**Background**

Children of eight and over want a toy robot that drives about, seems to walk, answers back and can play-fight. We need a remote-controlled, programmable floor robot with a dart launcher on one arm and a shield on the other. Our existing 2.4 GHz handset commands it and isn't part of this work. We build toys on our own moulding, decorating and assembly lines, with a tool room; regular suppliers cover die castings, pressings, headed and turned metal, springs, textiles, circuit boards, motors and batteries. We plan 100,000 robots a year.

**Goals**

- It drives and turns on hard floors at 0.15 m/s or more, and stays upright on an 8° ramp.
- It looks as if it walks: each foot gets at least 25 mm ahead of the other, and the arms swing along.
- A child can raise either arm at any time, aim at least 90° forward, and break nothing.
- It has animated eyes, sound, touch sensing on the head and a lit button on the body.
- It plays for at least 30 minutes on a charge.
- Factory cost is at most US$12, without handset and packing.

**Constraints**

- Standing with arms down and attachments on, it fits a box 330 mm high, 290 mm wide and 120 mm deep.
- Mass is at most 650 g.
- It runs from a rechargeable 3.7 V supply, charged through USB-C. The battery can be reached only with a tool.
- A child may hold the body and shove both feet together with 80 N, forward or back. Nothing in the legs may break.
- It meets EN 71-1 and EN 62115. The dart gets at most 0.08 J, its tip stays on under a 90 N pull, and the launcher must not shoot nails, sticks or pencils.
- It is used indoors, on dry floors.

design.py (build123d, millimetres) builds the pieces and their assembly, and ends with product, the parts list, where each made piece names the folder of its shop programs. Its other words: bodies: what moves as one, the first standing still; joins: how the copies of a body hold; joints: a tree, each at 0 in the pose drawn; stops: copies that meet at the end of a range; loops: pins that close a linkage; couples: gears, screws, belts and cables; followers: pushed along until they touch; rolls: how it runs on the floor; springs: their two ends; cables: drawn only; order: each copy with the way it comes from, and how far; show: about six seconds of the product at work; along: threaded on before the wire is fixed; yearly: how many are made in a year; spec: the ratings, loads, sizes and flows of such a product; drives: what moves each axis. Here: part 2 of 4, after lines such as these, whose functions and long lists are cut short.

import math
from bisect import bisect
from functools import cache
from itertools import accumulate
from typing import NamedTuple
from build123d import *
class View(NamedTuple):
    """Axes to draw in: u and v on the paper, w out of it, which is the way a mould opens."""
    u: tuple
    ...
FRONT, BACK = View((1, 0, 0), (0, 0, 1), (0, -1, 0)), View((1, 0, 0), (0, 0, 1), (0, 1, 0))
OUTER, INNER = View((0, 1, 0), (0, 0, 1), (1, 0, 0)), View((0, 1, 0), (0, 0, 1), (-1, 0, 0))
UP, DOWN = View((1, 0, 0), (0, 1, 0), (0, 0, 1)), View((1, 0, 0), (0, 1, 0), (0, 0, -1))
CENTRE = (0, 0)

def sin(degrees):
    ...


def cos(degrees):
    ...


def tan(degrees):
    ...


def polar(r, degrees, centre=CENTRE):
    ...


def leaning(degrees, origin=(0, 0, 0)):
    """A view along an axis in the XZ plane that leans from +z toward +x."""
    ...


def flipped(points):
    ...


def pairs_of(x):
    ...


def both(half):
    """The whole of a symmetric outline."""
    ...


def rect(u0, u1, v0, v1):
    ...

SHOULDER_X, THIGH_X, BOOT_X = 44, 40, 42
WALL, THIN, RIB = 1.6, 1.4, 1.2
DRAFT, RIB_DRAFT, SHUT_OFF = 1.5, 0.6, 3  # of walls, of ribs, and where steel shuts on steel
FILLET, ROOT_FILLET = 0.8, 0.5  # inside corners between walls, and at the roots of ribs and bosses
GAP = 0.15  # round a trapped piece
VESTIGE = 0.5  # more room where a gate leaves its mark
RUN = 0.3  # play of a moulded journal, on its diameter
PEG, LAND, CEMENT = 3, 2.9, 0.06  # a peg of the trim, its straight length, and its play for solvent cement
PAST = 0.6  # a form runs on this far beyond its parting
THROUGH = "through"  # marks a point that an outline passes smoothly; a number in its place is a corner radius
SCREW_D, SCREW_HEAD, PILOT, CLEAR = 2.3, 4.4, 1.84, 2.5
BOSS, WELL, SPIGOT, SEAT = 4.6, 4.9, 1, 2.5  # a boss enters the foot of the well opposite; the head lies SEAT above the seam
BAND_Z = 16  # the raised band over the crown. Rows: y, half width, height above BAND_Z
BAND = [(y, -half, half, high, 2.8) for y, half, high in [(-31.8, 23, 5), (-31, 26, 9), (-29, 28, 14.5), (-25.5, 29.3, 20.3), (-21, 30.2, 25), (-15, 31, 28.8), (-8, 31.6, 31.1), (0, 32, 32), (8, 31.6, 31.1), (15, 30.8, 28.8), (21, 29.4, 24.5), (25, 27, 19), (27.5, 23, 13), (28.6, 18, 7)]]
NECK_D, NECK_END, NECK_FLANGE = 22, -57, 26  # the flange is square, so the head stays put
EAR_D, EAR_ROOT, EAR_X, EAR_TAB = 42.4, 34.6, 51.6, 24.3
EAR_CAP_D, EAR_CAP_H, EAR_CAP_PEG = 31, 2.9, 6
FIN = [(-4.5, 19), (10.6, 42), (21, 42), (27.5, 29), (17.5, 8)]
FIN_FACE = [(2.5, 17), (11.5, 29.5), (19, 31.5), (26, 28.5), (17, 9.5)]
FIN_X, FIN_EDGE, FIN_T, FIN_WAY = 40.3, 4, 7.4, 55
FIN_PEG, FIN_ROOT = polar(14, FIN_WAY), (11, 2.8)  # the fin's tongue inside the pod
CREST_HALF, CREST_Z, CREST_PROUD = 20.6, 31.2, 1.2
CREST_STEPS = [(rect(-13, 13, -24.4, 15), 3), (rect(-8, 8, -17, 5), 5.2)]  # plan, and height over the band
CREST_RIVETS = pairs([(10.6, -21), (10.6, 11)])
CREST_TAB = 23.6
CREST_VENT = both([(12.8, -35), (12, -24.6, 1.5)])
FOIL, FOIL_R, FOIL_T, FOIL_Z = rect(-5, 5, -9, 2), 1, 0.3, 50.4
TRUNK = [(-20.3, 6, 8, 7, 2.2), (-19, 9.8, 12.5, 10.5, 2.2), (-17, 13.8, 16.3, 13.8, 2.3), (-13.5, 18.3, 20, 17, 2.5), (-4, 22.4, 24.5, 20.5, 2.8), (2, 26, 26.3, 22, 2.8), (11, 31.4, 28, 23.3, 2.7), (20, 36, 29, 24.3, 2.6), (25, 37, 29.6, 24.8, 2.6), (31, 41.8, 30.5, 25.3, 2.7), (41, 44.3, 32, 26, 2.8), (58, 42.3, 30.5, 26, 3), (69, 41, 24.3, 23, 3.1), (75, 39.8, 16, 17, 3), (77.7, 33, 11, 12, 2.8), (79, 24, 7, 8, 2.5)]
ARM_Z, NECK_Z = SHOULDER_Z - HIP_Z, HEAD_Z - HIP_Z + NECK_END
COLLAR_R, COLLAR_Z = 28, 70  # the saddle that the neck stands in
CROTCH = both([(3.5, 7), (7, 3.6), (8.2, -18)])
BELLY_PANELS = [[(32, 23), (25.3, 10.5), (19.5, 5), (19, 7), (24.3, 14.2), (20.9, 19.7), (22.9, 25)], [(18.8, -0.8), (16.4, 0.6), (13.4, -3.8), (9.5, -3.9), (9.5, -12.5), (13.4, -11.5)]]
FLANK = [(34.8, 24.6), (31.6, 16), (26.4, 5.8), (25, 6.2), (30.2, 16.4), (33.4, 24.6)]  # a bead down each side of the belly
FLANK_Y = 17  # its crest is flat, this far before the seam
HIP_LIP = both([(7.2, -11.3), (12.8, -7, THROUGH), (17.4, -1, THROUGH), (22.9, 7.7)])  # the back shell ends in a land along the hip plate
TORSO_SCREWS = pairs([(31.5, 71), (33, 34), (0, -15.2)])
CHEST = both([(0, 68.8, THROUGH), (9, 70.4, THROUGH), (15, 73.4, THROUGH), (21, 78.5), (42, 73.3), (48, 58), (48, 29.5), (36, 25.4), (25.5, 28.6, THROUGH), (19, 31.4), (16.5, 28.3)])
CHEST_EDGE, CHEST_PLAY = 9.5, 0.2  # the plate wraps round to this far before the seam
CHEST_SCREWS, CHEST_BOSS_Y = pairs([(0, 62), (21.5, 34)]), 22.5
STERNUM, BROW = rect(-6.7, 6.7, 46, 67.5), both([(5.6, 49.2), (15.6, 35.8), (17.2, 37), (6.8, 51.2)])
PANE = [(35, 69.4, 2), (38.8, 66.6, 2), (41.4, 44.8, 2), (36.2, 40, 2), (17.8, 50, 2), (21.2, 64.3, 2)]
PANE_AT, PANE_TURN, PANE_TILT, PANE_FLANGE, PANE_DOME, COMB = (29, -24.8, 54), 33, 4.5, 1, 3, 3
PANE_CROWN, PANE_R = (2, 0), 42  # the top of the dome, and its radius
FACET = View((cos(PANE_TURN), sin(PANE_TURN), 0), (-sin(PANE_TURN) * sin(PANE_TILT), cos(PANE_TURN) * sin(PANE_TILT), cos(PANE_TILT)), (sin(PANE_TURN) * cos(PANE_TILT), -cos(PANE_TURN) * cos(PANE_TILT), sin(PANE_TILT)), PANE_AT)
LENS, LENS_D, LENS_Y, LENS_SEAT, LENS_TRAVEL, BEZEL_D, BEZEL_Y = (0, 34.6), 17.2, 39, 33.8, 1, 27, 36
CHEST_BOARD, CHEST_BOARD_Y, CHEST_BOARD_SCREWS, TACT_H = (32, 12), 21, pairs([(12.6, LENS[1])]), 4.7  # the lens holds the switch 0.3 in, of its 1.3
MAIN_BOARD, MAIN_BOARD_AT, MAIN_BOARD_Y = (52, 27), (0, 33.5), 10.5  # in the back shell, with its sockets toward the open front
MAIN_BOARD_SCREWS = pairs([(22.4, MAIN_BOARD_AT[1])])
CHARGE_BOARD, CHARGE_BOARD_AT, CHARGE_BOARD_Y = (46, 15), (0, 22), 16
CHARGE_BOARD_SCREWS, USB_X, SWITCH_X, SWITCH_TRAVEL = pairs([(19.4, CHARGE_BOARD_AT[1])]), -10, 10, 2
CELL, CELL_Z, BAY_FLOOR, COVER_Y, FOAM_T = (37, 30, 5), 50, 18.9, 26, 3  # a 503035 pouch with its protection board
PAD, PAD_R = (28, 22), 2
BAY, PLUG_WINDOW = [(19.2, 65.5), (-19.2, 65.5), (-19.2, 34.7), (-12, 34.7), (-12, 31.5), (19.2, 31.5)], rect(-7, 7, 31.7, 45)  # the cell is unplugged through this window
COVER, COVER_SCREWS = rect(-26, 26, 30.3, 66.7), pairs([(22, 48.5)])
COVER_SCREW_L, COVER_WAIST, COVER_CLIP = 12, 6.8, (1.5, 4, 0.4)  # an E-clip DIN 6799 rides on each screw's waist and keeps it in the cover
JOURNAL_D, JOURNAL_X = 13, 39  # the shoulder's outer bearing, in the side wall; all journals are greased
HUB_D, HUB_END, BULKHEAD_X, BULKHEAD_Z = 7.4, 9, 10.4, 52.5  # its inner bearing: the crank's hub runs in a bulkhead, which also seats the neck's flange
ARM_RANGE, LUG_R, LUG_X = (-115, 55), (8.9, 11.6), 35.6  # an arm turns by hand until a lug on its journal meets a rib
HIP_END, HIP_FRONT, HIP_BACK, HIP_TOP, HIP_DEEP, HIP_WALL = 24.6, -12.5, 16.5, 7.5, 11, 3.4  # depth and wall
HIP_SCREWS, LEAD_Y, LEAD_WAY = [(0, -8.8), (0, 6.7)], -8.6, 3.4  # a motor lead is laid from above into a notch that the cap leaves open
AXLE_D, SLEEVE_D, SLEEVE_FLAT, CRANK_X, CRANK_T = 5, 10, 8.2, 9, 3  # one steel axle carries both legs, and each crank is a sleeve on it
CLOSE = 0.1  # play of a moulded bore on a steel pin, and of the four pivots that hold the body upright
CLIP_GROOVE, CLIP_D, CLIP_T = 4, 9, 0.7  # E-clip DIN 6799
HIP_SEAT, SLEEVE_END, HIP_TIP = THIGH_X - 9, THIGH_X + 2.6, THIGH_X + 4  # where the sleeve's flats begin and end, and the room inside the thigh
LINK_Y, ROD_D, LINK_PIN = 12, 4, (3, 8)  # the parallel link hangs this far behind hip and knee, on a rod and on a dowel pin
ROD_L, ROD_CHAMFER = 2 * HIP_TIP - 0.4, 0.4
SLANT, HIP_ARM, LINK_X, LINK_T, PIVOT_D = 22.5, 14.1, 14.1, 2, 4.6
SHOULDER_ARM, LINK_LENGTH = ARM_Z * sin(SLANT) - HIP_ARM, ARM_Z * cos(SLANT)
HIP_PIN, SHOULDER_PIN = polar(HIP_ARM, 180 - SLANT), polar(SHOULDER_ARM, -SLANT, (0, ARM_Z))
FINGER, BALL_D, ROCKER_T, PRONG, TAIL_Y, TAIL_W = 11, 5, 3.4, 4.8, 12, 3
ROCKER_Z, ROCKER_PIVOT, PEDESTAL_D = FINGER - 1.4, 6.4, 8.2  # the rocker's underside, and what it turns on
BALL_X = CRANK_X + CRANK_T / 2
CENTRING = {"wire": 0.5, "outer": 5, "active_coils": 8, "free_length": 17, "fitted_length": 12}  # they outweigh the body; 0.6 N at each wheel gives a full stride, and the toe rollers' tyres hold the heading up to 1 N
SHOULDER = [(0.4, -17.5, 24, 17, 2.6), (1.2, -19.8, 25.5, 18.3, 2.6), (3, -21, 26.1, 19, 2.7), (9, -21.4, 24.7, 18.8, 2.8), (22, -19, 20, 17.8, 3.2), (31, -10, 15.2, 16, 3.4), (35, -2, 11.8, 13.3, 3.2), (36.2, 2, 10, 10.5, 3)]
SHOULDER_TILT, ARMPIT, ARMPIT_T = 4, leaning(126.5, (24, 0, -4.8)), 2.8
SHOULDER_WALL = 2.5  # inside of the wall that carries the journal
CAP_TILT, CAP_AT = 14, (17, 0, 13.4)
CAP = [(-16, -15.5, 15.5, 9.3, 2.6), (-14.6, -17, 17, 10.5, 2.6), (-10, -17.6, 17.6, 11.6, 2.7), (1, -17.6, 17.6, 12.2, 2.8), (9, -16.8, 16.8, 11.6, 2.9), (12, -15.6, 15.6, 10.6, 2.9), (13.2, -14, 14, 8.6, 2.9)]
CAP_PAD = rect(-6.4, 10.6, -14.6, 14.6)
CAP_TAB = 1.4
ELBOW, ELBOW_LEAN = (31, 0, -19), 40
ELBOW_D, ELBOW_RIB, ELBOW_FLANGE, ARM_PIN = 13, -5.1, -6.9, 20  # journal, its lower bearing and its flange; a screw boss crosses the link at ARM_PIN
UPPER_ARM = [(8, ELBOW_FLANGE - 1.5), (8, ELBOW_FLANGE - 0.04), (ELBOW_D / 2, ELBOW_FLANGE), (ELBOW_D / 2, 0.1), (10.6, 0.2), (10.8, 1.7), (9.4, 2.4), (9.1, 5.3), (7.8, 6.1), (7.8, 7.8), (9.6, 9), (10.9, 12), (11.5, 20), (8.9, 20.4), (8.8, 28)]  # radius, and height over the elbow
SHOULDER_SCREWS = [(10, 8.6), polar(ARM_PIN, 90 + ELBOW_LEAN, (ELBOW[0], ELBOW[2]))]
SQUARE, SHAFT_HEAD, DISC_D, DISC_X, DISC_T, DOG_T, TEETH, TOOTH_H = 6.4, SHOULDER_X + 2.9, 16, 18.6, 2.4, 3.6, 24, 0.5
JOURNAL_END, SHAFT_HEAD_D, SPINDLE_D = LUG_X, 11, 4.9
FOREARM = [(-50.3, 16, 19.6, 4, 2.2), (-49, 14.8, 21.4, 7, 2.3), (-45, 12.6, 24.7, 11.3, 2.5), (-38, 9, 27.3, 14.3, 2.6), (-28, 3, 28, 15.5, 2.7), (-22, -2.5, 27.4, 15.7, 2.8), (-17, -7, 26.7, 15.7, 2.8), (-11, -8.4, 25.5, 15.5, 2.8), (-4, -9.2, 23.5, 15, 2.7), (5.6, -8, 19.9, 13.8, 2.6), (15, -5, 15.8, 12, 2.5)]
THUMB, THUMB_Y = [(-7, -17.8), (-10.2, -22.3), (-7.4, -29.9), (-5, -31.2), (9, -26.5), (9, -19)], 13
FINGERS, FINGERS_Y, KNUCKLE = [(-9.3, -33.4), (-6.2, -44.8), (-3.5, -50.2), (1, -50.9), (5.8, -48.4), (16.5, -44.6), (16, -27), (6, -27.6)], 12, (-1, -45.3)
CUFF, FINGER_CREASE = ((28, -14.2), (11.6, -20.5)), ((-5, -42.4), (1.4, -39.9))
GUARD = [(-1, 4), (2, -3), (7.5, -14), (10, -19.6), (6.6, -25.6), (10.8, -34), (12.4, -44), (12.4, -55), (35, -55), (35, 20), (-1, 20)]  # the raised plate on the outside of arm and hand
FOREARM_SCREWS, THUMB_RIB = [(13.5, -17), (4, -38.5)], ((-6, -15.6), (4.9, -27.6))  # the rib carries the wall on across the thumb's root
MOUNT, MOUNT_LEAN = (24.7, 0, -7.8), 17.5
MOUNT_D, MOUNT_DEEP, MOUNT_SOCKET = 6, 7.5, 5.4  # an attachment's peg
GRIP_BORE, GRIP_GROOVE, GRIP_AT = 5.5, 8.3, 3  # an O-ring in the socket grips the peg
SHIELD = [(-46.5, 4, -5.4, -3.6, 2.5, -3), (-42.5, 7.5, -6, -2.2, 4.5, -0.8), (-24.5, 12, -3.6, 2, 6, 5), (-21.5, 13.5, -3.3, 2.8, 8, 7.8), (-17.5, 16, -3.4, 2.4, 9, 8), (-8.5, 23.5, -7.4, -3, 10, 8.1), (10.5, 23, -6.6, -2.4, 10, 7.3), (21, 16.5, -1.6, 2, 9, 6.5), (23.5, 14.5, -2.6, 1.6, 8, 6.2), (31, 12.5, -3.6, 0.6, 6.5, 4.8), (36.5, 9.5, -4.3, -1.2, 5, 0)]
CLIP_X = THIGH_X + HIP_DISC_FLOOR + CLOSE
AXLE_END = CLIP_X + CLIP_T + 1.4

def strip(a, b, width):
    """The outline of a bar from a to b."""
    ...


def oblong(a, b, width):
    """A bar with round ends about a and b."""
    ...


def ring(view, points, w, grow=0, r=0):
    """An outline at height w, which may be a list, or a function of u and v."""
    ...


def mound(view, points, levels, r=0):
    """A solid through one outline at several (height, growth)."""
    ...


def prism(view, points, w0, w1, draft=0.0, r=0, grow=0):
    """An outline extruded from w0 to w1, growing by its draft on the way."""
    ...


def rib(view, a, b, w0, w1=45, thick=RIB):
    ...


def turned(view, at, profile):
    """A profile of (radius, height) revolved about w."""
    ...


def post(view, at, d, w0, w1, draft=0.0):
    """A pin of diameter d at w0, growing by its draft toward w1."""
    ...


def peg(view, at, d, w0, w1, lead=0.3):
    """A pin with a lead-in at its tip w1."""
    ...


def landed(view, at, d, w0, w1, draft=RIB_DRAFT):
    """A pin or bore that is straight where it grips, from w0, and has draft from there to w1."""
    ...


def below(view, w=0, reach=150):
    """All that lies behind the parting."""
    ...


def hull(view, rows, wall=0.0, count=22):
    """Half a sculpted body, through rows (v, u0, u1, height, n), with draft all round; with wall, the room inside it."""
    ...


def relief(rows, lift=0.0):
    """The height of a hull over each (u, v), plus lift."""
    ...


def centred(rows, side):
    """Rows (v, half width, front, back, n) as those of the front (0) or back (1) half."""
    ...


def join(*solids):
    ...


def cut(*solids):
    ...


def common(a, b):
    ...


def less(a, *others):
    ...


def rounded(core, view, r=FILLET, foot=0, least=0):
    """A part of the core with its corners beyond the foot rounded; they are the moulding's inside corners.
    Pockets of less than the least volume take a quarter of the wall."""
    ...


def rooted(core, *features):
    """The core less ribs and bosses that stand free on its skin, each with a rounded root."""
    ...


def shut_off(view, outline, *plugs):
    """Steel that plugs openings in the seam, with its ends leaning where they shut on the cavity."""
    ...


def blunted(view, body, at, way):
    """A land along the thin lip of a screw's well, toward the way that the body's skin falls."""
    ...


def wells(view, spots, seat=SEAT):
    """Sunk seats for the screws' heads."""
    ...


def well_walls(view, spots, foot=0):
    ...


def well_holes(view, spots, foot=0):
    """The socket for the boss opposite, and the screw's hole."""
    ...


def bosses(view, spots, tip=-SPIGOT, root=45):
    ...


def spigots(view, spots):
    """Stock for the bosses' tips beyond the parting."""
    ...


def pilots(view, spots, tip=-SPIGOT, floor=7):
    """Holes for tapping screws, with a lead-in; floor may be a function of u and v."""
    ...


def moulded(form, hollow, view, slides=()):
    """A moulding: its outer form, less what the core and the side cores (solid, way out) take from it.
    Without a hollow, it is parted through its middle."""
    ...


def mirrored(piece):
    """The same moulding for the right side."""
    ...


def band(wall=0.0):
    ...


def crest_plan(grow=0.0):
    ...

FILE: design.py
@cache
def make_crest():
    with BuildPart() as form:
        join(common(band(-CREST_PROUD), prism(UP, crest_plan(), CREST_Z - PAST, 60, -RIB_DRAFT)))
        for plan, high in CREST_STEPS:
            join(common(band(-high), prism(UP, plan, CREST_Z + 5, 60, -4, r=1.5)))
        join(*(post(UP, p, 1.5, BAND_Z + relief(BAND, 5.5 if p[1] < 0 else 4)(*p), CREST_Z + 8, 2) for p in CREST_RIVETS))
        cut(prism(UP, CREST_VENT, CREST_Z + THIN, 50, DRAFT))
        join(prism(UP, rect(-CREST_TAB, CREST_TAB, -3, 3), CREST_Z - 1, CREST_Z + THIN))
    with BuildPart() as hollow:
        room = common(band(WALL - CREST_PROUD), prism(UP, crest_plan(), CREST_Z - 2, 60, -RIB_DRAFT, grow=-WALL - 0.3))
        join(less(rounded(room, UP, foot=CREST_Z - 1.9), prism(UP, CREST_VENT, CREST_Z - 3, 50, DRAFT, grow=THIN)))
        join(common(band(WALL - CREST_STEPS[0][1]), prism(UP, CREST_STEPS[0][0], CREST_Z + 1, 60, -2, r=3, grow=-WALL - 0.4)), below(UP, CREST_Z))
        join(prism(UP, FOIL, FOIL_Z, CREST_Z, DRAFT, r=1, grow=0.3))
    return moulded(form, hollow, UP)


@cache
def make_touch_foil():
    with BuildPart() as part:
        with BuildSketch():
            RectangleRounded(FOIL[2][0] - FOIL[0][0], FOIL[2][1] - FOIL[0][1], FOIL_R)
        extrude(amount=FOIL_T)
    return part.part


@cache
def make_left_ear_pod():
    r = EAR_D / 2
    with BuildPart() as form:
        join(turned(OUTER, CENTRE, [(0, EAR_ROOT - PAST), (r, EAR_ROOT - PAST), (r - 0.3, EAR_X, 3.2), (0, EAR_X)]))
        join(prism(OUTER, rect(-3, 3, -EAR_TAB, EAR_TAB), EAR_ROOT - 1, EAR_ROOT + THIN))
        # a shallow step and a latch-like boss, low at the front
        step = [polar(r - 0.6, 214), polar(r - 0.6, 238, CENTRE) + (THROUGH,), polar(r - 0.6, 262), polar(r + 2, 262), polar(r + 2, 238) + (THROUGH,), polar(r + 2, 214)]
        cut(less(prism(OUTER, step, FIN_X + 0.6, EAR_X + 1, 1), prism(OUTER, strip(polar(r - 2, 238), polar(r + 3, 238), 6), FIN_X, EAR_X - 4.5, -DRAFT)))
    with BuildPart() as hollow:
        join(below(OUTER, EAR_ROOT), turned(OUTER, CENTRE, [(0, EAR_ROOT - 1), (r - WALL - 0.2, EAR_ROOT - 1), (r - WALL - 0.5, EAR_X - WALL, 1.6), (0, EAR_X - WALL)]))
        cut(post(OUTER, FIN_PEG, PEG + 2 * WALL, FIN_X + FIN_ROOT[1], EAR_X, RIB_DRAFT), post(OUTER, CENTRE, EAR_CAP_PEG + 2 * RIB, EAR_X - LAND, EAR_X, RIB_DRAFT))
        join(landed(OUTER, FIN_PEG, PEG, FIN_X + FIN_ROOT[1] - 0.01, EAR_X - WALL, -1), post(OUTER, CENTRE, EAR_CAP_PEG, FIN_X, EAR_X + 1))
        join(prism(OUTER, strip(polar(r - 4, FIN_WAY), polar(r + 1, FIN_WAY), FIN_ROOT[0] + 0.3), FIN_X + FIN_ROOT[1] + 0.1, EAR_ROOT - 1, SHUT_OFF))
    return moulded(form, hollow, OUTER)


@cache
def make_ear_cap():
    r, h = EAR_CAP_D / 2, EAR_CAP_H
    with BuildPart() as form:
        join(turned(UP, CENTRE, [(0, -6), (r, -6), (r, 0.8), (r - 2.8, h), (r - 5, h), (r - 5.8, h - 0.9), (0, h - 0.9)]))
    with BuildPart() as hollow:
        join(below(UP), turned(UP, CENTRE, [(0, -1), (r - 1.6, -1), (r - 1.8, 0.6), (0, 0.6)]))
        cut(peg(UP, CENTRE, EAR_CAP_PEG - CEMENT, 0.1, -LAND), post(UP, CENTRE, EAR_CAP_PEG + 1.6, 0, 1))
        join(post(UP, CENTRE, EAR_CAP_PEG - 2 * RIB, 0.6, -6, DRAFT))
    return moulded(form, hollow, UP)


@cache
def make_left_fin():
    with BuildPart() as form:
        join(Solid.make_loft([ring(OUTER, FIN, FIN_X - PAST), ring(OUTER, FIN, FIN_X + FIN_EDGE, -0.15), ring(OUTER, FIN_FACE, FIN_X + FIN_T)], ruled=True))
        cut(post(OUTER, CENTRE, EAR_D + 2 * GAP, FIN_X - 1, EAR_X, RIB_DRAFT))
        join(prism(OUTER, oblong(FIN_PEG, polar(EAR_D / 2, FIN_WAY), FIN_ROOT[0]), FIN_X - 1, FIN_X + FIN_ROOT[1]), peg(OUTER, FIN_PEG, PEG - CEMENT, FIN_X, FIN_X + FIN_ROOT[1] + LAND))
    with BuildPart() as hollow:
        join(below(OUTER, FIN_X), prism(OUTER, [(0.6, 23.4), (11.4, 40.2), (20, 40.2), (25.4, 28.8), (19.6, 16.6), (12.4, 21.5)], FIN_X - 1, FIN_X + 2.6, -5, r=1))
    return moulded(form, hollow, OUTER)


@cache
def make_right_ear_pod():
    return mirrored(make_left_ear_pod())


@cache
def make_right_fin():
    return mirrored(make_left_fin())


@cache
def trunk(side, wall=0.0):
    return hull((FRONT, BACK)[side], centred(TRUNK, side), wall, 34)


def saddle(view, grow=0.0):
    return post(view, (0, COLLAR_Z + COLLAR_R), 2 * (COLLAR_R + grow), -2, 45, DRAFT)


def facets(depth):
    """What the flats under the two chest windows take off."""
    flat = prism(FACET, rect(-32, 32, -32, 32), -depth, 20)
    return flat, flat.mirror(Plane.YZ)


def torso_openings(view, depth):
    """Neck and its flange, shoulder bearings, and the seat of the hip plate, which is depth deep in this half."""
    flange = NECK_FLANGE / 2
    join(prism(view, rect(-flange, flange, NECK_Z, NECK_Z + 2), -1, flange + GAP, -RIB_DRAFT, grow=GAP), post(OUTER, (0, ARM_Z), HUB_D + 0.2, -BULKHEAD_X - 2, BULKHEAD_X + 2))
    join(*shut_off(view, rect(-50, 50, 0, COLLAR_Z + 6), post(UP, CENTRE, NECK_D + 2 * GAP, COLLAR_Z - 3, COLLAR_Z + 7), *(post(side, (0, ARM_Z), JOURNAL_D + RUN, JOURNAL_X - 1, 51) for side in (OUTER, INNER))))
    join(prism(view, rect(-6, 6, 0, 6), -1, depth - WALL))
    join(prism(view, rect(-20, 20, -HIP_DEEP, WALL), -1, depth + GAP, -RIB_DRAFT, grow=GAP + 0.2), *(prism(view, rect(way * 15, way * 40, -HIP_DEEP, HIP_TOP - GAP), -1, depth + GAP, -RIB_DRAFT, grow=GAP + 0.2) for way in (1, -1)))


def torso_pads(view):
    """Pads for the shoulders' outer bearings, and shelves that take the weight on the hip cap's ends."""
    return [prism(view, rect(way * x, way * 50, low, high), 0, 45, RIB_DRAFT) for way in (1, -1) for x, low, high in ((JOURNAL_X, ARM_Z - 10, ARM_Z + 10), (HIP_END - HIP_WALL + 0.2, HIP_TOP - 0.5, HIP_TOP + 2.6))]


def torso_ribs(view):
    """Bulkheads for the shoulders' inner bearings, and keys for the hip plate."""
    neck = prism(view, rect(-NECK_FLANGE / 2, NECK_FLANGE / 2, NECK_Z + 1, 90), -1, 6.5, -RIB_DRAFT)
    return [*(less(rib(view, (x, BULKHEAD_Z), (x, 80), 0, thick=THIN), neck) for x in pairs_of(BULKHEAD_X)), *(rib(view, (x, -9), (x, WALL + 2.2), 0) for x in pairs_of(3.7))]


@cache
def make_torso_front():
    with BuildPart() as form:
        join(trunk(0), common(trunk(0, -1), prism(FRONT, CROTCH, 3, 40, -DRAFT)))
        join(*(common(trunk(0, -0.8), prism(FRONT, outline, 3, FLANK_Y if panel is FLANK else 40, -DRAFT)) for panel in (*BELLY_PANELS, FLANK) for outline in (panel, flipped(panel))))
        cut(saddle(FRONT), *facets(WALL + PANE_FLANGE + 0.2))
        cut(*wells(FRONT, CHEST_SCREWS, CHEST_BOSS_Y), post(FRONT, LENS, LENS_D + 3, 26.5, 40, DRAFT))
        join(*spigots(FRONT, TORSO_SCREWS))
    with BuildPart() as hollow:
        join(rooted(less(trunk(0, WALL), saddle(FRONT, WALL), *facets(2 * WALL + PANE_FLANGE + 0.2)), *torso_ribs(FRONT)), below(FRONT))
        cut(*torso_pads(FRONT), *well_walls(FRONT, CHEST_SCREWS, CHEST_BOSS_Y - WALL))
        cut(*bosses(FRONT, TORSO_SCREWS), *bosses(FRONT, CHEST_BOARD_SCREWS, CHEST_BOARD_Y))
        cut(*(prism(FRONT, rect(way * LUG_X, way * 50, ARM_Z - low, ARM_Z - high), start, 45, RIB_DRAFT) for way in (1, -1) for low, high, start in ((3, 0, LUG_R[0]), (LUG_R[1] + 0.4, LUG_R[0], 0))))  # the arms' stops
        torso_openings(FRONT, -HIP_FRONT)
        join(*pilots(FRONT, TORSO_SCREWS, floor=12), *pilots(FRONT, CHEST_BOARD_SCREWS, CHEST_BOARD_Y, CHEST_BOARD_Y + 7))
        join(*(post(FRONT, p, CLEAR, CHEST_BOSS_Y - 2, CHEST_BOSS_Y + 0.5) for p in CHEST_SCREWS))
    return moulded(form, hollow, FRONT)


@cache
def make_torso_back():
    top, z = COVER_Y + WALL, CHARGE_BOARD_AT[1]
    thread, floor = top - COVER_WAIST + 0.2, top - COVER_SCREW_L - 0.7
    with BuildPart() as form:
        join(trunk(1), mound(BACK, COVER, [(12, 2.6), (top - 1, 2.2), (top, 1.3)], r=2))
        cut(saddle(BACK), *wells(BACK, TORSO_SCREWS), blunted(BACK, trunk(1), TORSO_SCREWS[2], 270), prism(BACK, COVER, COVER_Y, 40, DRAFT, r=2, grow=GAP))
        cut(prism(BACK, BAY, BAY_FLOOR, 40, DRAFT, r=1), *pilots(BACK, COVER_SCREWS, thread, floor), *(post(BACK, p, CLEAR + 0.35, thread, top, RIB_DRAFT) for p in COVER_SCREWS))
        cut(prism(BACK, PLUG_WINDOW, BAY_FLOOR - 3, BAY_FLOOR + 1), *(prism(BACK, oblong((x, high), (0.8 * x, high), COVER_CLIP[1] + 0.5), COVER_Y - COVER_CLIP[2], top) for x, high in COVER_SCREWS))
        cut(prism(BACK, oblong((USB_X - 2.9, z), (USB_X + 2.9, z), 3.8), 20, 40, DRAFT), prism(BACK, rect(SWITCH_X - 2.3, SWITCH_X + 2.3, z - 1.3, z + 1.3), 20, 40, DRAFT))
    with BuildPart() as hollow:
        join(less(trunk(1, WALL), saddle(BACK, WALL)), below(BACK))
        cut(*torso_pads(BACK), *torso_ribs(BACK), *well_walls(BACK, TORSO_SCREWS), prism(BACK, BAY, BAY_FLOOR - THIN, 40, DRAFT, r=1, grow=THIN))
        cut(*(post(BACK, p, BOSS + 0.4, floor - RIB, 45, RIB_DRAFT) for p in COVER_SCREWS), *bosses(BACK, CHARGE_BOARD_SCREWS, CHARGE_BOARD_Y), *bosses(BACK, MAIN_BOARD_SCREWS, MAIN_BOARD_Y))
        torso_openings(BACK, HIP_BACK)
        join(less(prism(BACK, rect(-40, 40, -HIP_DEEP, HIP_TOP - GAP), HIP_BACK, HIP_BACK + 2, -RIB_DRAFT, grow=GAP), prism(BACK, HIP_LIP, HIP_BACK - 1, HIP_BACK + 3, DRAFT)))
        join(*well_holes(BACK, TORSO_SCREWS), *pilots(BACK, CHARGE_BOARD_SCREWS, CHARGE_BOARD_Y, CHARGE_BOARD_Y + 5.5), prism(BACK, rect(-4.7, 4.7, 28.3, 32.7), CHARGE_BOARD_Y + 5.6, 10, SHUT_OFF))  # way of the cell's plug
        join(*pilots(BACK, MAIN_BOARD_SCREWS, MAIN_BOARD_Y, MAIN_BOARD_Y + 6))
    return moulded(form, hollow, BACK)


@cache
def make_chest_plate():
    outside, r = -CHEST_PLAY - WALL, BEZEL_D / 2
    with BuildPart() as form:
        join(common(less(trunk(0, outside), *facets(0)), prism(FRONT, CHEST, CHEST_EDGE - PAST, 45, -RIB_DRAFT)))
        cut(less(prism(FRONT, STERNUM, 20, 45, DRAFT, r=1), trunk(0, outside + 0.4)))
        join(common(trunk(0, outside - 0.9), prism(FRONT, BROW, 20, 45, -DRAFT)))
        join(turned(FRONT, LENS, [(0, 15), (r + 0.5, 15), (r, BEZEL_Y - 1.7), (r - 2, BEZEL_Y), (r - 3.2, BEZEL_Y), (r - 4, BEZEL_Y - 0.8), (0, BEZEL_Y - 0.8)]))
        join(*(prism(FRONT, strip(polar(r - 2.4, a, LENS), polar(r + 0.9, a, LENS), w), 28, BEZEL_Y + 0.3, -3) for a, w in ((90, 10), (0, 2), (180, 2))))
        cut(post(FRONT, LENS, LENS_D + RUN, LENS_SEAT - 1, 45), *(prism(FRONT, outline, 8, 45, RIB_DRAFT, grow=-0.1) for outline in (PANE, flipped(PANE))))
    with BuildPart() as hollow:
        join(less(trunk(0, -CHEST_PLAY), *facets(WALL)), below(FRONT, CHEST_EDGE), post(FRONT, LENS, LENS_D + 3.4, LENS_SEAT, 20, DRAFT))
        join(*shut_off(FRONT, rect(-50, 50, 50, 84), prism(OUTER, [(0, 62), (0.1 - CHEST_EDGE, 62), (-16.5, 73), (-16.5, 86), (0, 86)], -55, 55)))  # it stops short on the shoulders
        rebate = common(prism(FRONT, PANE, 8, 45, -RIB_DRAFT, grow=1), below(FACET, -WALL - 0.02, 40))
        join(rebate, rebate.mirror(Plane.YZ))
        cut(*bosses(FRONT, CHEST_SCREWS, CHEST_BOSS_Y))
        join(*pilots(FRONT, CHEST_SCREWS, CHEST_BOSS_Y, CHEST_BOSS_Y + 6))
    return moulded(form, hollow, FRONT)


@cache
def make_left_window():
    """A shallow smoked dome with a flange and a honeycomb face."""
    u, v = FACET.u, FACET.v
    outline = [((x - PANE_AT[0] - (z - PANE_AT[2]) / v[2] * v[0]) / u[0] + WALL * tan(PANE_TURN), (z - PANE_AT[2]) / v[2], r) for x, z, r in PANE]
    crown = lambda top: Solid.make_sphere(PANE_R, Plane((*PANE_CROWN, top - PANE_R), z_dir=(0, 1, 0), x_dir=(0, 0, -1)))
    dome = lambda foot, high, inside: common(mound(UP, outline, [(foot, -inside), (foot + high + 0.1, -inside - high)]), crown(foot + high))
    field = Face(ring(UP, outline, 0, -2))
    cells = [(COMB * (i + k % 2 / 2), COMB * cos(30) * k) for i in range(-7, 8) for k in range(-8, 9)]
    with BuildPart() as form:
        join(prism(UP, outline, -PAST, PANE_FLANGE, grow=0.5), dome(PANE_FLANGE - 0.1, PANE_DOME, 0.6))
        join(common(dome(PANE_FLANGE + 0.2, PANE_DOME, 0.6), Compound([prism(UP, [polar(COMB / 2 - 0.1, 30 + 60 * k, c) for k in range(6)], PANE_FLANGE / 2, 6) for c in cells if field.is_inside((*c, 0))])))
    with BuildPart() as hollow:
        join(below(UP), dome(-0.8, PANE_DOME, 0.7))
    return moulded(form, hollow, UP)


@cache
def make_right_window():
    return mirrored(make_left_window())


@cache
def make_lens():
    """The belly button; z = 0 is the front of its flange."""
    r, h = LENS_D / 2, LENS_Y - LENS_SEAT
    with BuildPart() as form:
        join(turned(UP, CENTRE, [(0, -9), (r + 1.3, -9), (r + 1.3, 0), (r, 0), (r - 0.05, 1.6), (0.6 * r, h - 1.15, THROUGH), (0.2 * r, h - 0.1, THROUGH), (0, h)]))
    with BuildPart() as hollow:
        join(below(UP, -RIB), turned(UP, CENTRE, [(0, -2), (r - 1.4, -2), (r - 1.5, 1), (0.5 * r, h - 2.4, THROUGH), (0, h - 1.5)]))
        cut(post(UP, CENTRE, 2.6, CHEST_BOARD_Y + TACT_H - LENS_SEAT, h, RIB_DRAFT))
    return moulded(form, hollow, UP)


@cache
def make_battery_cover():
    with BuildPart() as form:
        join(mound(BACK, COVER, [(COVER_Y - PAST, 0), (COVER_Y + WALL - 0.3, 0), (COVER_Y + WALL, -0.3)], r=2))
        cut(*(post(BACK, p, CLEAR, COVER_Y - 1, COVER_Y + 2) for p in COVER_SCREWS))
        cut(*(prism(BACK, oblong((-6, z), (6, z), 1.2), COVER_Y + WALL - 0.4, COVER_Y + 3) for z in (35, 37.5, 40)))  # finger grip
    with BuildPart() as hollow:
        join(below(BACK, COVER_Y))
    return moulded(form, hollow, BACK)


@cache
def make_cell_pad():
    with BuildPart() as part:
        with BuildSketch():
            RectangleRounded(*PAD, PAD_R)
        extrude(amount=FOAM_T)
    return part.part


def hip_bores(view):
    """Seats of axle and cross rod, and the bores that back the cranks' sleeves under a blow, all on the split."""
    join(post(OUTER, (LINK_Y, 0), ROD_D, -30, 30), post(OUTER, CENTRE, AXLE_D, -CRANK_X, CRANK_X))
    join(*(common(post(side, CENTRE, SLEEVE_D + 0.5, HIP_END - HIP_WALL - 2, 30), prism(view, rect(way * (HIP_END - HIP_WALL - 1), way * 28, -8, 8), -1, 6, -SHUT_OFF)) for way, side in ((1, OUTER), (-1, INNER))))


@cache
def make_hip_plate():
    plan, inner = rect(-HIP_END, HIP_END, HIP_FRONT, HIP_BACK), HIP_END - HIP_WALL
    with BuildPart() as form:
        join(Solid.make_loft([ring(DOWN, plan, -PAST, r=1), ring(DOWN, plan, 3.6, -0.1, 1), ring(DOWN, rect(-20.4, 20.4, HIP_FRONT, HIP_BACK), HIP_DEEP, -0.2, 1)], ruled=True))
        join(prism(DOWN, rect(-2.8, 2.8, HIP_FRONT - 1.2, HIP_BACK + 1.2), -PAST, HIP_DEEP - 3, -DRAFT))  # keys between the shells' ribs
    with BuildPart() as hollow:
        y0, y1 = HIP_FRONT + WALL, HIP_BACK - WALL
        room = common(prism(DOWN, rect(-inner, inner, y0, y1), -1, HIP_DEEP - WALL, -1), prism(FRONT, both([(inner + 6, 3), (inner - 3, -10.6)]), -30, 30))
        join(below(DOWN), rounded(less(room, *(rib(DOWN, (x, HIP_FRONT), (x, HIP_BACK), -2, HIP_DEEP, 1.76) for x in pairs_of(CRANK_X - 1.2))), DOWN))
        cut(*bosses(DOWN, HIP_SCREWS, 0, HIP_DEEP))
        join(*(prism(DOWN, strip((way * (inner - 1), LEAD_Y), (way * 30, LEAD_Y), LEAD_WAY), -1, 2.2) for way in (1, -1)))  # ways of the motor leads
        join(*pilots(DOWN, HIP_SCREWS, 0, 8), *(prism(DOWN, rect(way * (CRANK_X - 0.1), way * 19, HIP_FRONT - 1, -5), -1, 2.6) for way in (1, -1)))
        hip_bores(DOWN)
    return moulded(form, hollow, DOWN)

@cache
def make_hip_cap():
    inner, seat, r = HIP_END - HIP_WALL, ROCKER_Z - 0.1, CENTRING["outer"] / 2 + 0.2
    wall_x, front, top = TAIL_W / 2 + CENTRING["fitted_length"], LEAD_Y + LEAD_WAY / 2, seat + ROCKER_T + 0.3
    waist = BALL_X - BALL_D / 2 - 0.3  # the cap goes down between the cranks' balls
    with BuildPart() as form:
        join(prism(UP, rect(-HIP_END, HIP_END, HIP_FRONT, HIP_BACK), -PAST, WALL, r=1))
        cut(*(prism(UP, [(way * x, y) for x, y in [(waist, HIP_FRONT - 1), (30, HIP_FRONT - 1), (30, front), (inner, front), (inner, 6.4), (waist, 6.4)]], -1, 3) for way in (1, -1)))
        for way, side in ((1, OUTER), (-1, INNER)):
            join(prism(UP, rect(way * inner, way * HIP_END, front, HIP_BACK - 1), 0.5, HIP_TOP, -1, grow=-0.05))
            join(prism(UP, rect(way * (wall_x - 3.5), way * (wall_x + THIN), TAIL_Y - r - THIN, TAIL_Y + r + THIN), FINGER + 2, 0.5, RIB_DRAFT))  # cradle of a centring spring
        join(*(rib(UP, (x, HIP_FRONT + WALL + 0.4), (x, LINK_Y), 8, 0.5, WALL) for x in pairs_of(3.4)), post(OUTER, CENTRE, AXLE_D + 2 * WALL, 0.1 - waist, waist - 0.1))
        join(post(OUTER, (LINK_Y, 0), ROD_D + 3, -inner - 1, inner + 1), post(UP, CENTRE, PEDESTAL_D, seat, 0.5, RIB_DRAFT), post(UP, CENTRE, ROCKER_PIVOT, seat - 1, top, -0.5))
        cut(*(prism(side, oblong((TAIL_Y, FINGER), (TAIL_Y, FINGER + 9), 2 * r), wall_x - 5, wall_x) for side in (OUTER, INNER)))
        cut(*pilots(UP, [CENTRE], top, seat - 3.4), *(post(UP, p, CLEAR, -1, 3) for p in HIP_SCREWS), post(UP, HIP_SCREWS[1], SCREW_HEAD + 0.3, WALL, 5, RIB_DRAFT))
    with BuildPart() as hollow:
        join(below(UP), post(UP, CENTRE, 3.8, seat - 4.8, -1, DRAFT), *(prism(UP, rect(way * (wall_x - 2.1), way * wall_x, TAIL_Y - r, TAIL_Y + r), FINGER - r - THIN, -1, RIB_DRAFT) for way in (1, -1)))
        hip_bores(UP)
    return moulded(form, hollow, UP)


def flatted(play, x0, x1, origin=0):
    """The sleeve's tapered end with its two flats, or with play its socket, between x0 and x1 from the middle plane."""
    view, grow = OUTER.at(w=-origin), play / 2 + (HIP_SEAT - x0) * tan(RIB_DRAFT)
    return common(post(view, CENTRE, SLEEVE_D - 0.5 + 2 * grow, x0, x1, -RIB_DRAFT), prism(view, rect(-SLEEVE_FLAT / 2, SLEEVE_FLAT / 2, -SLEEVE_D, SLEEVE_D), x0, x1, -RIB_DRAFT, grow=grow))


@cache
def make_left_hip_crank():
    """A sleeve that is pressed into the thigh, with a ball for the rocker's fork and a pin for the arm link."""
    face, middle, web = CRANK_X + CRANK_T, BALL_X, both([(4.9, 2), (1.85, FINGER - 1.9), (1.5, FINGER)])
    with BuildPart() as form:
        join(post(OUTER, CENTRE, SLEEVE_D + 1.6, face, CRANK_X - 1, 1), prism(OUTER, oblong(polar(2, 180 - SLANT), HIP_PIN, 6.6), face - 0.1, CRANK_X - 1, 1), prism(OUTER, web, CRANK_X - 1, face - 0.05))
        join(Solid.make_sphere(BALL_D / 2, Plane(OUTER(0, FINGER, middle), z_dir=(1, 0, 0))))
        join(post(OUTER, CENTRE, SLEEVE_D + 1.1, HIP_END - HIP_WALL - 0.2, face - 1, 1), post(OUTER, CENTRE, SLEEVE_D + 0.06, HIP_END - HIP_WALL - 1, HIP_SEAT, -RIB_DRAFT), flatted(0, HIP_SEAT - 1, SLEEVE_END))
        join(post(OUTER, HIP_PIN, 6, face - 1, LINK_X - 0.1), peg(OUTER, HIP_PIN, PIVOT_D, face, LINK_X + LINK_T + 0.2))
        cut(landed(OUTER, CENTRE, AXLE_D + CLOSE, CRANK_X - 0.1, SLEEVE_END + 1))
    with BuildPart() as hollow:
        join(below(OUTER, CRANK_X), post(OUTER, (0, FINGER), BALL_D + 1, CRANK_X - 2, middle))
        cut(Solid.make_sphere(BALL_D / 2, Plane(OUTER(0, FINGER, middle), z_dir=(1, 0, 0))), prism(OUTER, web, CRANK_X, face))
        join(post(OUTER, HIP_PIN, PILOT, CRANK_X - 1, LINK_X + LINK_T + 1))
    return moulded(form, hollow, OUTER)


@cache
def make_right_hip_crank():
    return mirrored(make_left_hip_crank())


@cache
def make_rocker():
    """A fork for each crank's ball, so that the legs swing against each other, and a tail between the centring springs; z = 0 is its underside."""
    slot, root, reach = BALL_D / 2 + 0.1, CRANK_X - 1.5, CRANK_X + CRANK_T + 1.3
    outline = both([(root, -slot - PRONG, 3), (reach, -slot - 1.4, 0.6), (reach, -slot), (root, -slot, 1), (root, slot, 1), (reach, slot), (reach, slot + 1.4, 0.6), (root, slot + PRONG, 3), (TAIL_W / 2 + 0.6, slot + PRONG + 0.2, 1), (TAIL_W / 2, TAIL_Y - 3), (TAIL_W / 2, TAIL_Y + 2.8, 0.6)])
    with BuildPart() as form:
        join(prism(UP, outline, -PAST, ROCKER_T, -0.5), prism(UP, oblong((-2.4, TAIL_Y), (2.4, TAIL_Y), 2.2), -1, 2 * (FINGER - ROCKER_Z)))
    with BuildPart() as hollow:
        join(below(UP), post(UP, CENTRE, ROCKER_PIVOT + 0.15, ROCKER_T + 0.5, -1, 0.5))
    return moulded(form, hollow, UP)


def eye_bore(view, at, d, thick):
    """A pivot's bore, with a lead-in."""
    return turned(view, at, [(0, -1), (d / 2 + 0.3, -1), (d / 2 + 0.3, 0), (d / 2, 0.3), (d / 2, thick + 1), (0, thick + 1)])


@cache
def make_arm_link():
    with BuildPart() as form:
        join(prism(UP, rect(-2.2, 2.2, 0, LINK_LENGTH), -PAST, LINK_T), *(post(UP, (0, y), PIVOT_D + 3, -PAST, LINK_T) for y in (0, LINK_LENGTH)))
    with BuildPart() as hollow:
        join(below(UP), *(eye_bore(UP, (0, y), PIVOT_D + RUN, LINK_T) for y in (0, LINK_LENGTH)))
    return moulded(form, hollow, UP)


@cache
def make_hip_axle():
    with BuildPart() as part:
        Cylinder(AXLE_D / 2, 2 * AXLE_END)
        chamfer(part.edges().filter_by(GeomType.CIRCLE), ROD_CHAMFER)
        cut(*(less(post(view, CENTRE, AXLE_D + 1, CLIP_X, CLIP_X + CLIP_T + 0.05), post(view, CENTRE, CLIP_GROOVE, 0, AXLE_END)) for view in (UP, DOWN)))
    return part.part


def make_clip(groove, diameter, thick):
    """An E-clip; its mouth is toward +y."""
    with BuildPart() as part:
        with BuildSketch():
            Circle(diameter / 2)
            Circle(groove / 2, mode=Mode.SUBTRACT)
            Polygon(*both([(0.42 * groove, 0), (0.42 * groove, 0.3 * groove), (0.65 * groove, diameter / 2)]), align=None, mode=Mode.SUBTRACT)
        extrude(amount=thick)
    return part.part


@cache
def make_hip_rod():
    with BuildPart() as part:
        Cylinder(ROD_D / 2, ROD_L)
        chamfer(part.edges().filter_by(GeomType.CIRCLE), ROD_CHAMFER)
    return part.part


def square(side):
    """A square on its corner, so that it has draft in both halves of a shell."""
    return [polar(side / math.sqrt(2), 90 * k) for k in range(4)]


def shoulder_half(view, screwed):
    lean = view._replace(u=(-sin(SHOULDER_TILT), 0, cos(SHOULDER_TILT)), v=(cos(SHOULDER_TILT), 0, sin(SHOULDER_TILT)))
    cap, arm = leaning(CAP_TILT, CAP_AT), leaning(-ELBOW_LEAN, ELBOW)
    cap_side, arm_side = (view._replace(u=a.u, v=a.w, origin=a.origin) for a in (cap, arm))
    pit_side = view._replace(u=ARMPIT.u, v=ARMPIT.w, origin=ARMPIT.origin)
    armpit = lambda depth: prism(pit_side, rect(-50, 50, -depth, 40), -3, 30, DRAFT)
    end, collar, r = JOURNAL_END - SHOULDER_X, JOURNAL_X - SHOULDER_X - GAP, JOURNAL_D / 2
    (r0, h0), (r1, h1), _, (spigot, top) = UPPER_ARM[-4:]
    with BuildPart() as form:
        join(less(hull(lean, SHOULDER), armpit(0)))
        beads = less(hull(lean, SHOULDER, -0.6), armpit(0.5))  # along the inner face and round the armpit
        join(common(beads, prism(lean, rect(-30, 30, 1.3, 4.7), -PAST / 2, 25, -SHUT_OFF)), common(beads, prism(pit_side, rect(-30, 30, -3, 1), -PAST / 3, 25, -DRAFT)))
        join(turned(OUTER, CENTRE, [(0, end - 0.19), (r + 1.6, end + 0.14), (r + 2, end + 0.5), (r + 2, collar - 0.1), (r, collar), (r, -0.45), (r + 2.2, -0.35), (r + 3.4, 1.7), (0, 1.7)]))
        lug = [CENTRE, polar(20, 180 - ARM_RANGE[1]), polar(20, 90), polar(20, -90 - ARM_RANGE[0])]
        join(common(turned(OUTER, CENTRE, [(r + 0.5, end + 0.2), (LUG_R[1], end + 0.4), (LUG_R[1], collar - 1), (r + 1.8, collar - 0.15), (r + 0.5, collar - 0.15)]), prism(OUTER, lug, end - 1, 0)))
        cut(*wells(view, SHOULDER_SCREWS)) if screwed else join(*spigots(view, SHOULDER_SCREWS))
    with BuildPart() as hollow:
        upper_boss, arm_boss = (well_walls if screwed else bosses)(view, SHOULDER_SCREWS, -SPIGOT)
        seat = rib(arm_side, (-16, top - 1.5), (13.3, top - 1.5), -1, thick=2), rib(arm_side, (12.7, top - 1.5), (12.7, h1 - 1), -1)  # the second seat, tied to the walls at both ends
        wall = prism(lean, rect(-30, 30, -5, SHOULDER_WALL), -1, 30, DRAFT), prism(view, rect(-2, SHAFT_HEAD - SHOULDER_X - 0.09, -8, 6.5), -1, 30, RIB_DRAFT)
        join(rounded(less(hull(lean, SHOULDER, WALL), armpit(ARMPIT_T), *wall, *seat, upper_boss), view, ROOT_FILLET), below(view))
        join(post(OUTER, CENTRE, SHAFT_HEAD_D + 0.8, SHAFT_HEAD - SHOULDER_X, SHAFT_HEAD - SHOULDER_X + 2))
        join(turned(arm, CENTRE, [(0, h0 - 8), (r0 - 0.2, h0 - 4), (r1 + 0.14, h1 + 0.5), (spigot + 0.15, h1 + 1), (spigot + 0.1, top), (0, top)]))  # the upper arm's two seats
        cut(prism(cap_side, rect(CAP[0][0] - 4, CAP[0][0], -1.6, 14), 0, 30, RIB_DRAFT))
        cut(*(well_walls(view, SHOULDER_SCREWS[1:]) if screwed else [arm_boss, post(view, SHOULDER_SCREWS[0], BOSS, -SPIGOT, 1)]), rib(cap_side, (CAP[-1][0] + 0.8, -6), (CAP[-1][0] + 0.8, 12), 0))
        join(*(well_holes(view, SHOULDER_SCREWS) if screwed else pilots(view, SHOULDER_SCREWS, floor=12)), *shut_off(view, rect(end - 0.8, 10, -10, 10), prism(OUTER, square(SQUARE + 0.15), 4, end - 1, -RIB_DRAFT)))
        join(prism(cap_side, rect(CAP[0][0], CAP[-1][0], 0, 20), -1, 25, -RIB_DRAFT, grow=GAP + 0.15), prism(cap_side, rect(CAP[0][0] - CAP_TAB, CAP[-1][0] + CAP_TAB + VESTIGE, 0, THIN), -1, 3 + GAP, grow=GAP))
    return moulded(form, hollow, view)


@cache
def make_left_shoulder_front():
    return shoulder_half(FRONT, False)


@cache
def make_left_shoulder_back():
    return shoulder_half(BACK, True)


@cache
def make_right_shoulder_front():
    return mirrored(make_left_shoulder_front())


@cache
def make_right_shoulder_back():
    return mirrored(make_left_shoulder_back())


@cache
def make_shoulder_cap():
    along = View((0, 1, 0), (1, 0, 0), (0, 0, 1))
    with BuildPart() as form:
        join(hull(along, CAP), prism(UP, rect(CAP[0][0] - CAP_TAB, CAP[-1][0] + CAP_TAB, -3, 3), -1, THIN))
        join(common(hull(along, CAP, -0.6), prism(UP, CAP_PAD, 2, 15, -DRAFT, r=2)))
    with BuildPart() as hollow:
        join(below(UP), hull(along, CAP, WALL))
    return moulded(form, hollow, UP)


@cache
def make_upper_arm():
    top = UPPER_ARM[-1][1]
    with BuildPart() as form:
        join(turned(UP, CENTRE, [(0, UPPER_ARM[0][1] - 0.2), *UPPER_ARM, (0, top + 0.2)]))
        join(*(prism(view, [(-2.6, 2.2), (2.6, 2.2), (3.6, 11), (-3.6, 11)], 5, 9.9, -8) for view in (FRONT, BACK)))
        cut(post(FRONT, (0, ARM_PIN), BOSS + 0.5, 2, 14, RIB_DRAFT), post(BACK, (0, ARM_PIN), WELL + 2 * RIB + 0.4, 2, 14, RIB_DRAFT))
    bore = turned(UP, CENTRE, [(0, ELBOW_FLANGE + 0.1), (4.6, ELBOW_FLANGE + 0.1), (4.8, 1), (6, 3), (6.1, 8.5), (7.1, 11), (7.4, top + 1), (7.8, top + 30), (0, top + 30)])
    return moulded(form, None, FRONT, [(bore, (0, 0, 1))])


def clutch_teeth(root, phase):
    """A crown of shallow V teeth on the face z = root."""
    def wedge(a):
        ends = [Wire.make_polygon([UP(*polar(r, a - 180 / TEETH + 0.3), root - 0.01), UP(*polar(r, a + 180 / TEETH - 0.3), root - 0.01), UP(*polar(r * cos(180 / TEETH - 0.3), a), root + TOOTH_H - 0.02)]) for r in (DISC_D / 2 - 2.6, DISC_D / 2 - 0.3)]
        return Solid.make_loft(ends, ruled=True)
    return [wedge(360 * (k + phase) / TEETH) for k in range(TEETH)]


@cache
def make_shoulder_crank():
    """Turns on the clutch shaft's spindle, and its hub in the torso's bulkhead; z = 0 is its inner face."""
    pin, tip, end = (SHOULDER_ARM, 0), LINK_X - 0.2 - DISC_X, HUB_END - DISC_X
    with BuildPart() as form:
        join(post(UP, CENTRE, DISC_D, end - 1, DISC_T), post(UP, pin, 7, -6, DISC_T - 0.1))
        join(*clutch_teeth(DISC_T, 0.5))
        cut(post(UP, CENTRE, SPINDLE_D + RUN / 2, DISC_T + 0.4, end - 1, -RIB_DRAFT))
    with BuildPart() as hollow:
        join(below(UP))
        cut(post(UP, pin, 6, 1, tip + LINK_T + 0.3), peg(UP, pin, PIVOT_D, 0.5, tip), landed(UP, CENTRE, HUB_D, end, 0.5))
        join(*pilots(UP, [pin], tip, DISC_T - 0.9))
    return moulded(form, hollow, UP)


@cache
def make_clutch_dog():
    with BuildPart() as form:
        join(post(UP, CENTRE, DISC_D, -PAST, DOG_T), *clutch_teeth(DOG_T, 0))
    with BuildPart() as hollow:
        join(below(UP), mound(UP, square(SQUARE - 0.35), [(-1, 0.4), (0, 0.4), (0.7, 0), (DOG_T + 2, 0)]))
    return moulded(form, hollow, UP)


@cache
def make_clutch_shaft():
    """Its square drives the shoulder and carries the dog; z = 0 is under the head."""
    step, length = SHAFT_HEAD - DISC_X - DISC_T - 0.4, SHAFT_HEAD - HUB_END + 0.1
    with BuildPart() as form:
        join(post(UP, CENTRE, SHAFT_HEAD_D, -THIN - PAST, 0), prism(UP, square(SQUARE), -0.5, step, -RIB_DRAFT), post(UP, CENTRE, SPINDLE_D, step - 0.1, length, -RIB_DRAFT))
        cut(*pilots(UP, [CENTRE], length, step + 1.6))
    with BuildPart() as hollow:
        join(below(UP, -THIN), post(UP, CENTRE, 3, step - 1.6, -3, RIB_DRAFT))
    return moulded(form, hollow, UP)


def forearm_half(view, screwed):
    arm, mount = leaning(-ELBOW_LEAN), leaning(90 - MOUNT_LEAN, MOUNT)
    arm_side, mount_side = (view._replace(u=a.u, v=a.w, origin=a.origin) for a in (arm, mount))
    journal = (ELBOW_D + RUN / 2) / 2
    top = lambda depth: prism(arm_side, rect(-40, 40, -depth, 40), -3, 30, DRAFT)
    block = lambda outline, high, wall: mound(view, outline, [(-PAST, -wall), (high - 2.2 - 0.4 * wall, -0.3 - wall), (high - wall, -2.3 - 0.45 * wall)], r=2.6)
    with BuildPart() as form:
        join(hull(view, FOREARM, 0.6, 26), common(hull(view, FOREARM, 0, 26), prism(view, GUARD, -PAST / 2, 20, -DRAFT)))
        cut(top(0))
        join(block(THUMB, THUMB_Y, 0), block(FINGERS, FINGERS_Y, 0))
        cut(less(prism(view, strip(*CUFF, 0.8), 5, 20), hull(view, FOREARM, 0.4, 26)))
        cut(turned(view, KNUCKLE, [(1.7, FINGERS_Y - 0.4), (2.5, FINGERS_Y - 0.4), (2.6, FINGERS_Y + 1), (1.6, FINGERS_Y + 1)]))
        if not screwed:
            cut(prism(view, [(6.3, -31.6), (5.6, -36), (1, -38.6), (2, -41), (7.6, -38), (8.3, -32)], FINGERS_Y - 0.4, FINGERS_Y + 0.3))
        cut(prism(view, strip(*FINGER_CREASE, 0.6), FINGERS_Y - 0.3, FINGERS_Y + 0.3))
        cut(*wells(view, FOREARM_SCREWS)) if screwed else join(*spigots(view, FOREARM_SCREWS))
    with BuildPart() as hollow:
        join(less(hull(view, FOREARM, RIB + 0.6, 26), top(WALL)), block(THUMB, THUMB_Y, WALL), block(FINGERS, FINGERS_Y, WALL), below(view))
        cut(*(well_walls if screwed else bosses)(view, FOREARM_SCREWS), rib(arm_side, (-14, ELBOW_RIB), (10.5, ELBOW_RIB), 0, thick=THIN), rib(view, *THUMB_RIB, 0.2), prism(mount_side, rect(-5.4, 5.4, -MOUNT_SOCKET, 1), 0, 20, RIB_DRAFT))
        join(*(well_holes(view, FOREARM_SCREWS) if screwed else pilots(view, FOREARM_SCREWS, floor=9.5)), turned(arm, CENTRE, [(0, -7), (journal, -7), (journal, 1), (0, 3)]))
        r, groove = MOUNT_D / 2 + 0.1, GRIP_GROOVE / 2
        join(turned(mount, CENTRE, [(0, -MOUNT_DEEP), (r - 0.08, -MOUNT_DEEP), (r - 0.04, -GRIP_AT - 1.05), (groove, -GRIP_AT - 0.95), (groove, 0.95 - GRIP_AT), (r - 0.02, 1.05 - GRIP_AT), (r, -0.5), (r + 0.8, 0.8), (0, 2)]))
    return moulded(form, hollow, view)


@cache
def make_left_forearm_front():
    return forearm_half(FRONT, False)


@cache
def make_left_forearm_back():
    return forearm_half(BACK, True)


@cache
def make_right_forearm_front():
    return mirrored(make_left_forearm_front())


@cache
def make_right_forearm_back():
    return mirrored(make_left_forearm_back())


def mount_peg(view, root):
    """The peg of an attachment; w = 0 is the forearm's skin."""
    r = MOUNT_D / 2
    tip = r - (MOUNT_DEEP - 0.5) * tan(RIB_DRAFT)
    return turned(view, CENTRE, [(0, -MOUNT_DEEP), (tip - 0.6, -MOUNT_DEEP), (tip, 1.2 - MOUNT_DEEP), (r, 0.3), (4.2, 0.3), (4.4, root), (0, root)])


@cache
def make_shield():
    across = View((1, 0, 0), (0, 0, 1), (0, 1, 0))
    skin = lambda y, half, rim, edge, crown, top: ring(across, both([(half + 0.3, -14), (half - 0.2, edge), (crown, top - 0.5), (0, top)]), y)
    room = lambda y, half, rim, edge, crown, top: ring(across, both([(40, -30), (40, rim), (half - WALL, rim), (half - WALL - 0.2, max(edge - 1, rim + 0.2)), (min(crown, half - 2.4) - 0.4, max(top - 0.5 - WALL, rim + 0.4)), (0, max(top - WALL, rim + 0.6))]), y)
    first, last = SHIELD[0], SHIELD[-1]
    with BuildPart() as form:
        join(Solid.make_loft([skin(*row) for row in SHIELD], ruled=True))
        for way in (1, -1):  # a raised panel on each wing
            panel = [(way * x, y) for x, y in [(10.8, -17), (14.2, -15.5), (21.3, -8), (20.9, 10), (14.4, 19.5), (10.8, 20)]]
            join(common(Solid.make_loft([skin(*row[:3], row[3] + 1.1, row[4], row[5] + 1.1) for row in SHIELD[3:9]], ruled=True), prism(UP, panel, -9, 15, -3)))
    with BuildPart() as hollow:
        join(Solid.make_loft([room(first[0] - 20, *first[1:]), *(room(*row) for row in SHIELD), room(last[0] + 20, *last[1:])], ruled=True), below(UP, -9))
        cut(mount_peg(UP, 9))
        join(post(UP, CENTRE, 2.6, 5.8, -MOUNT_DEEP - 1, RIB_DRAFT))
    return moulded(form, hollow, UP)
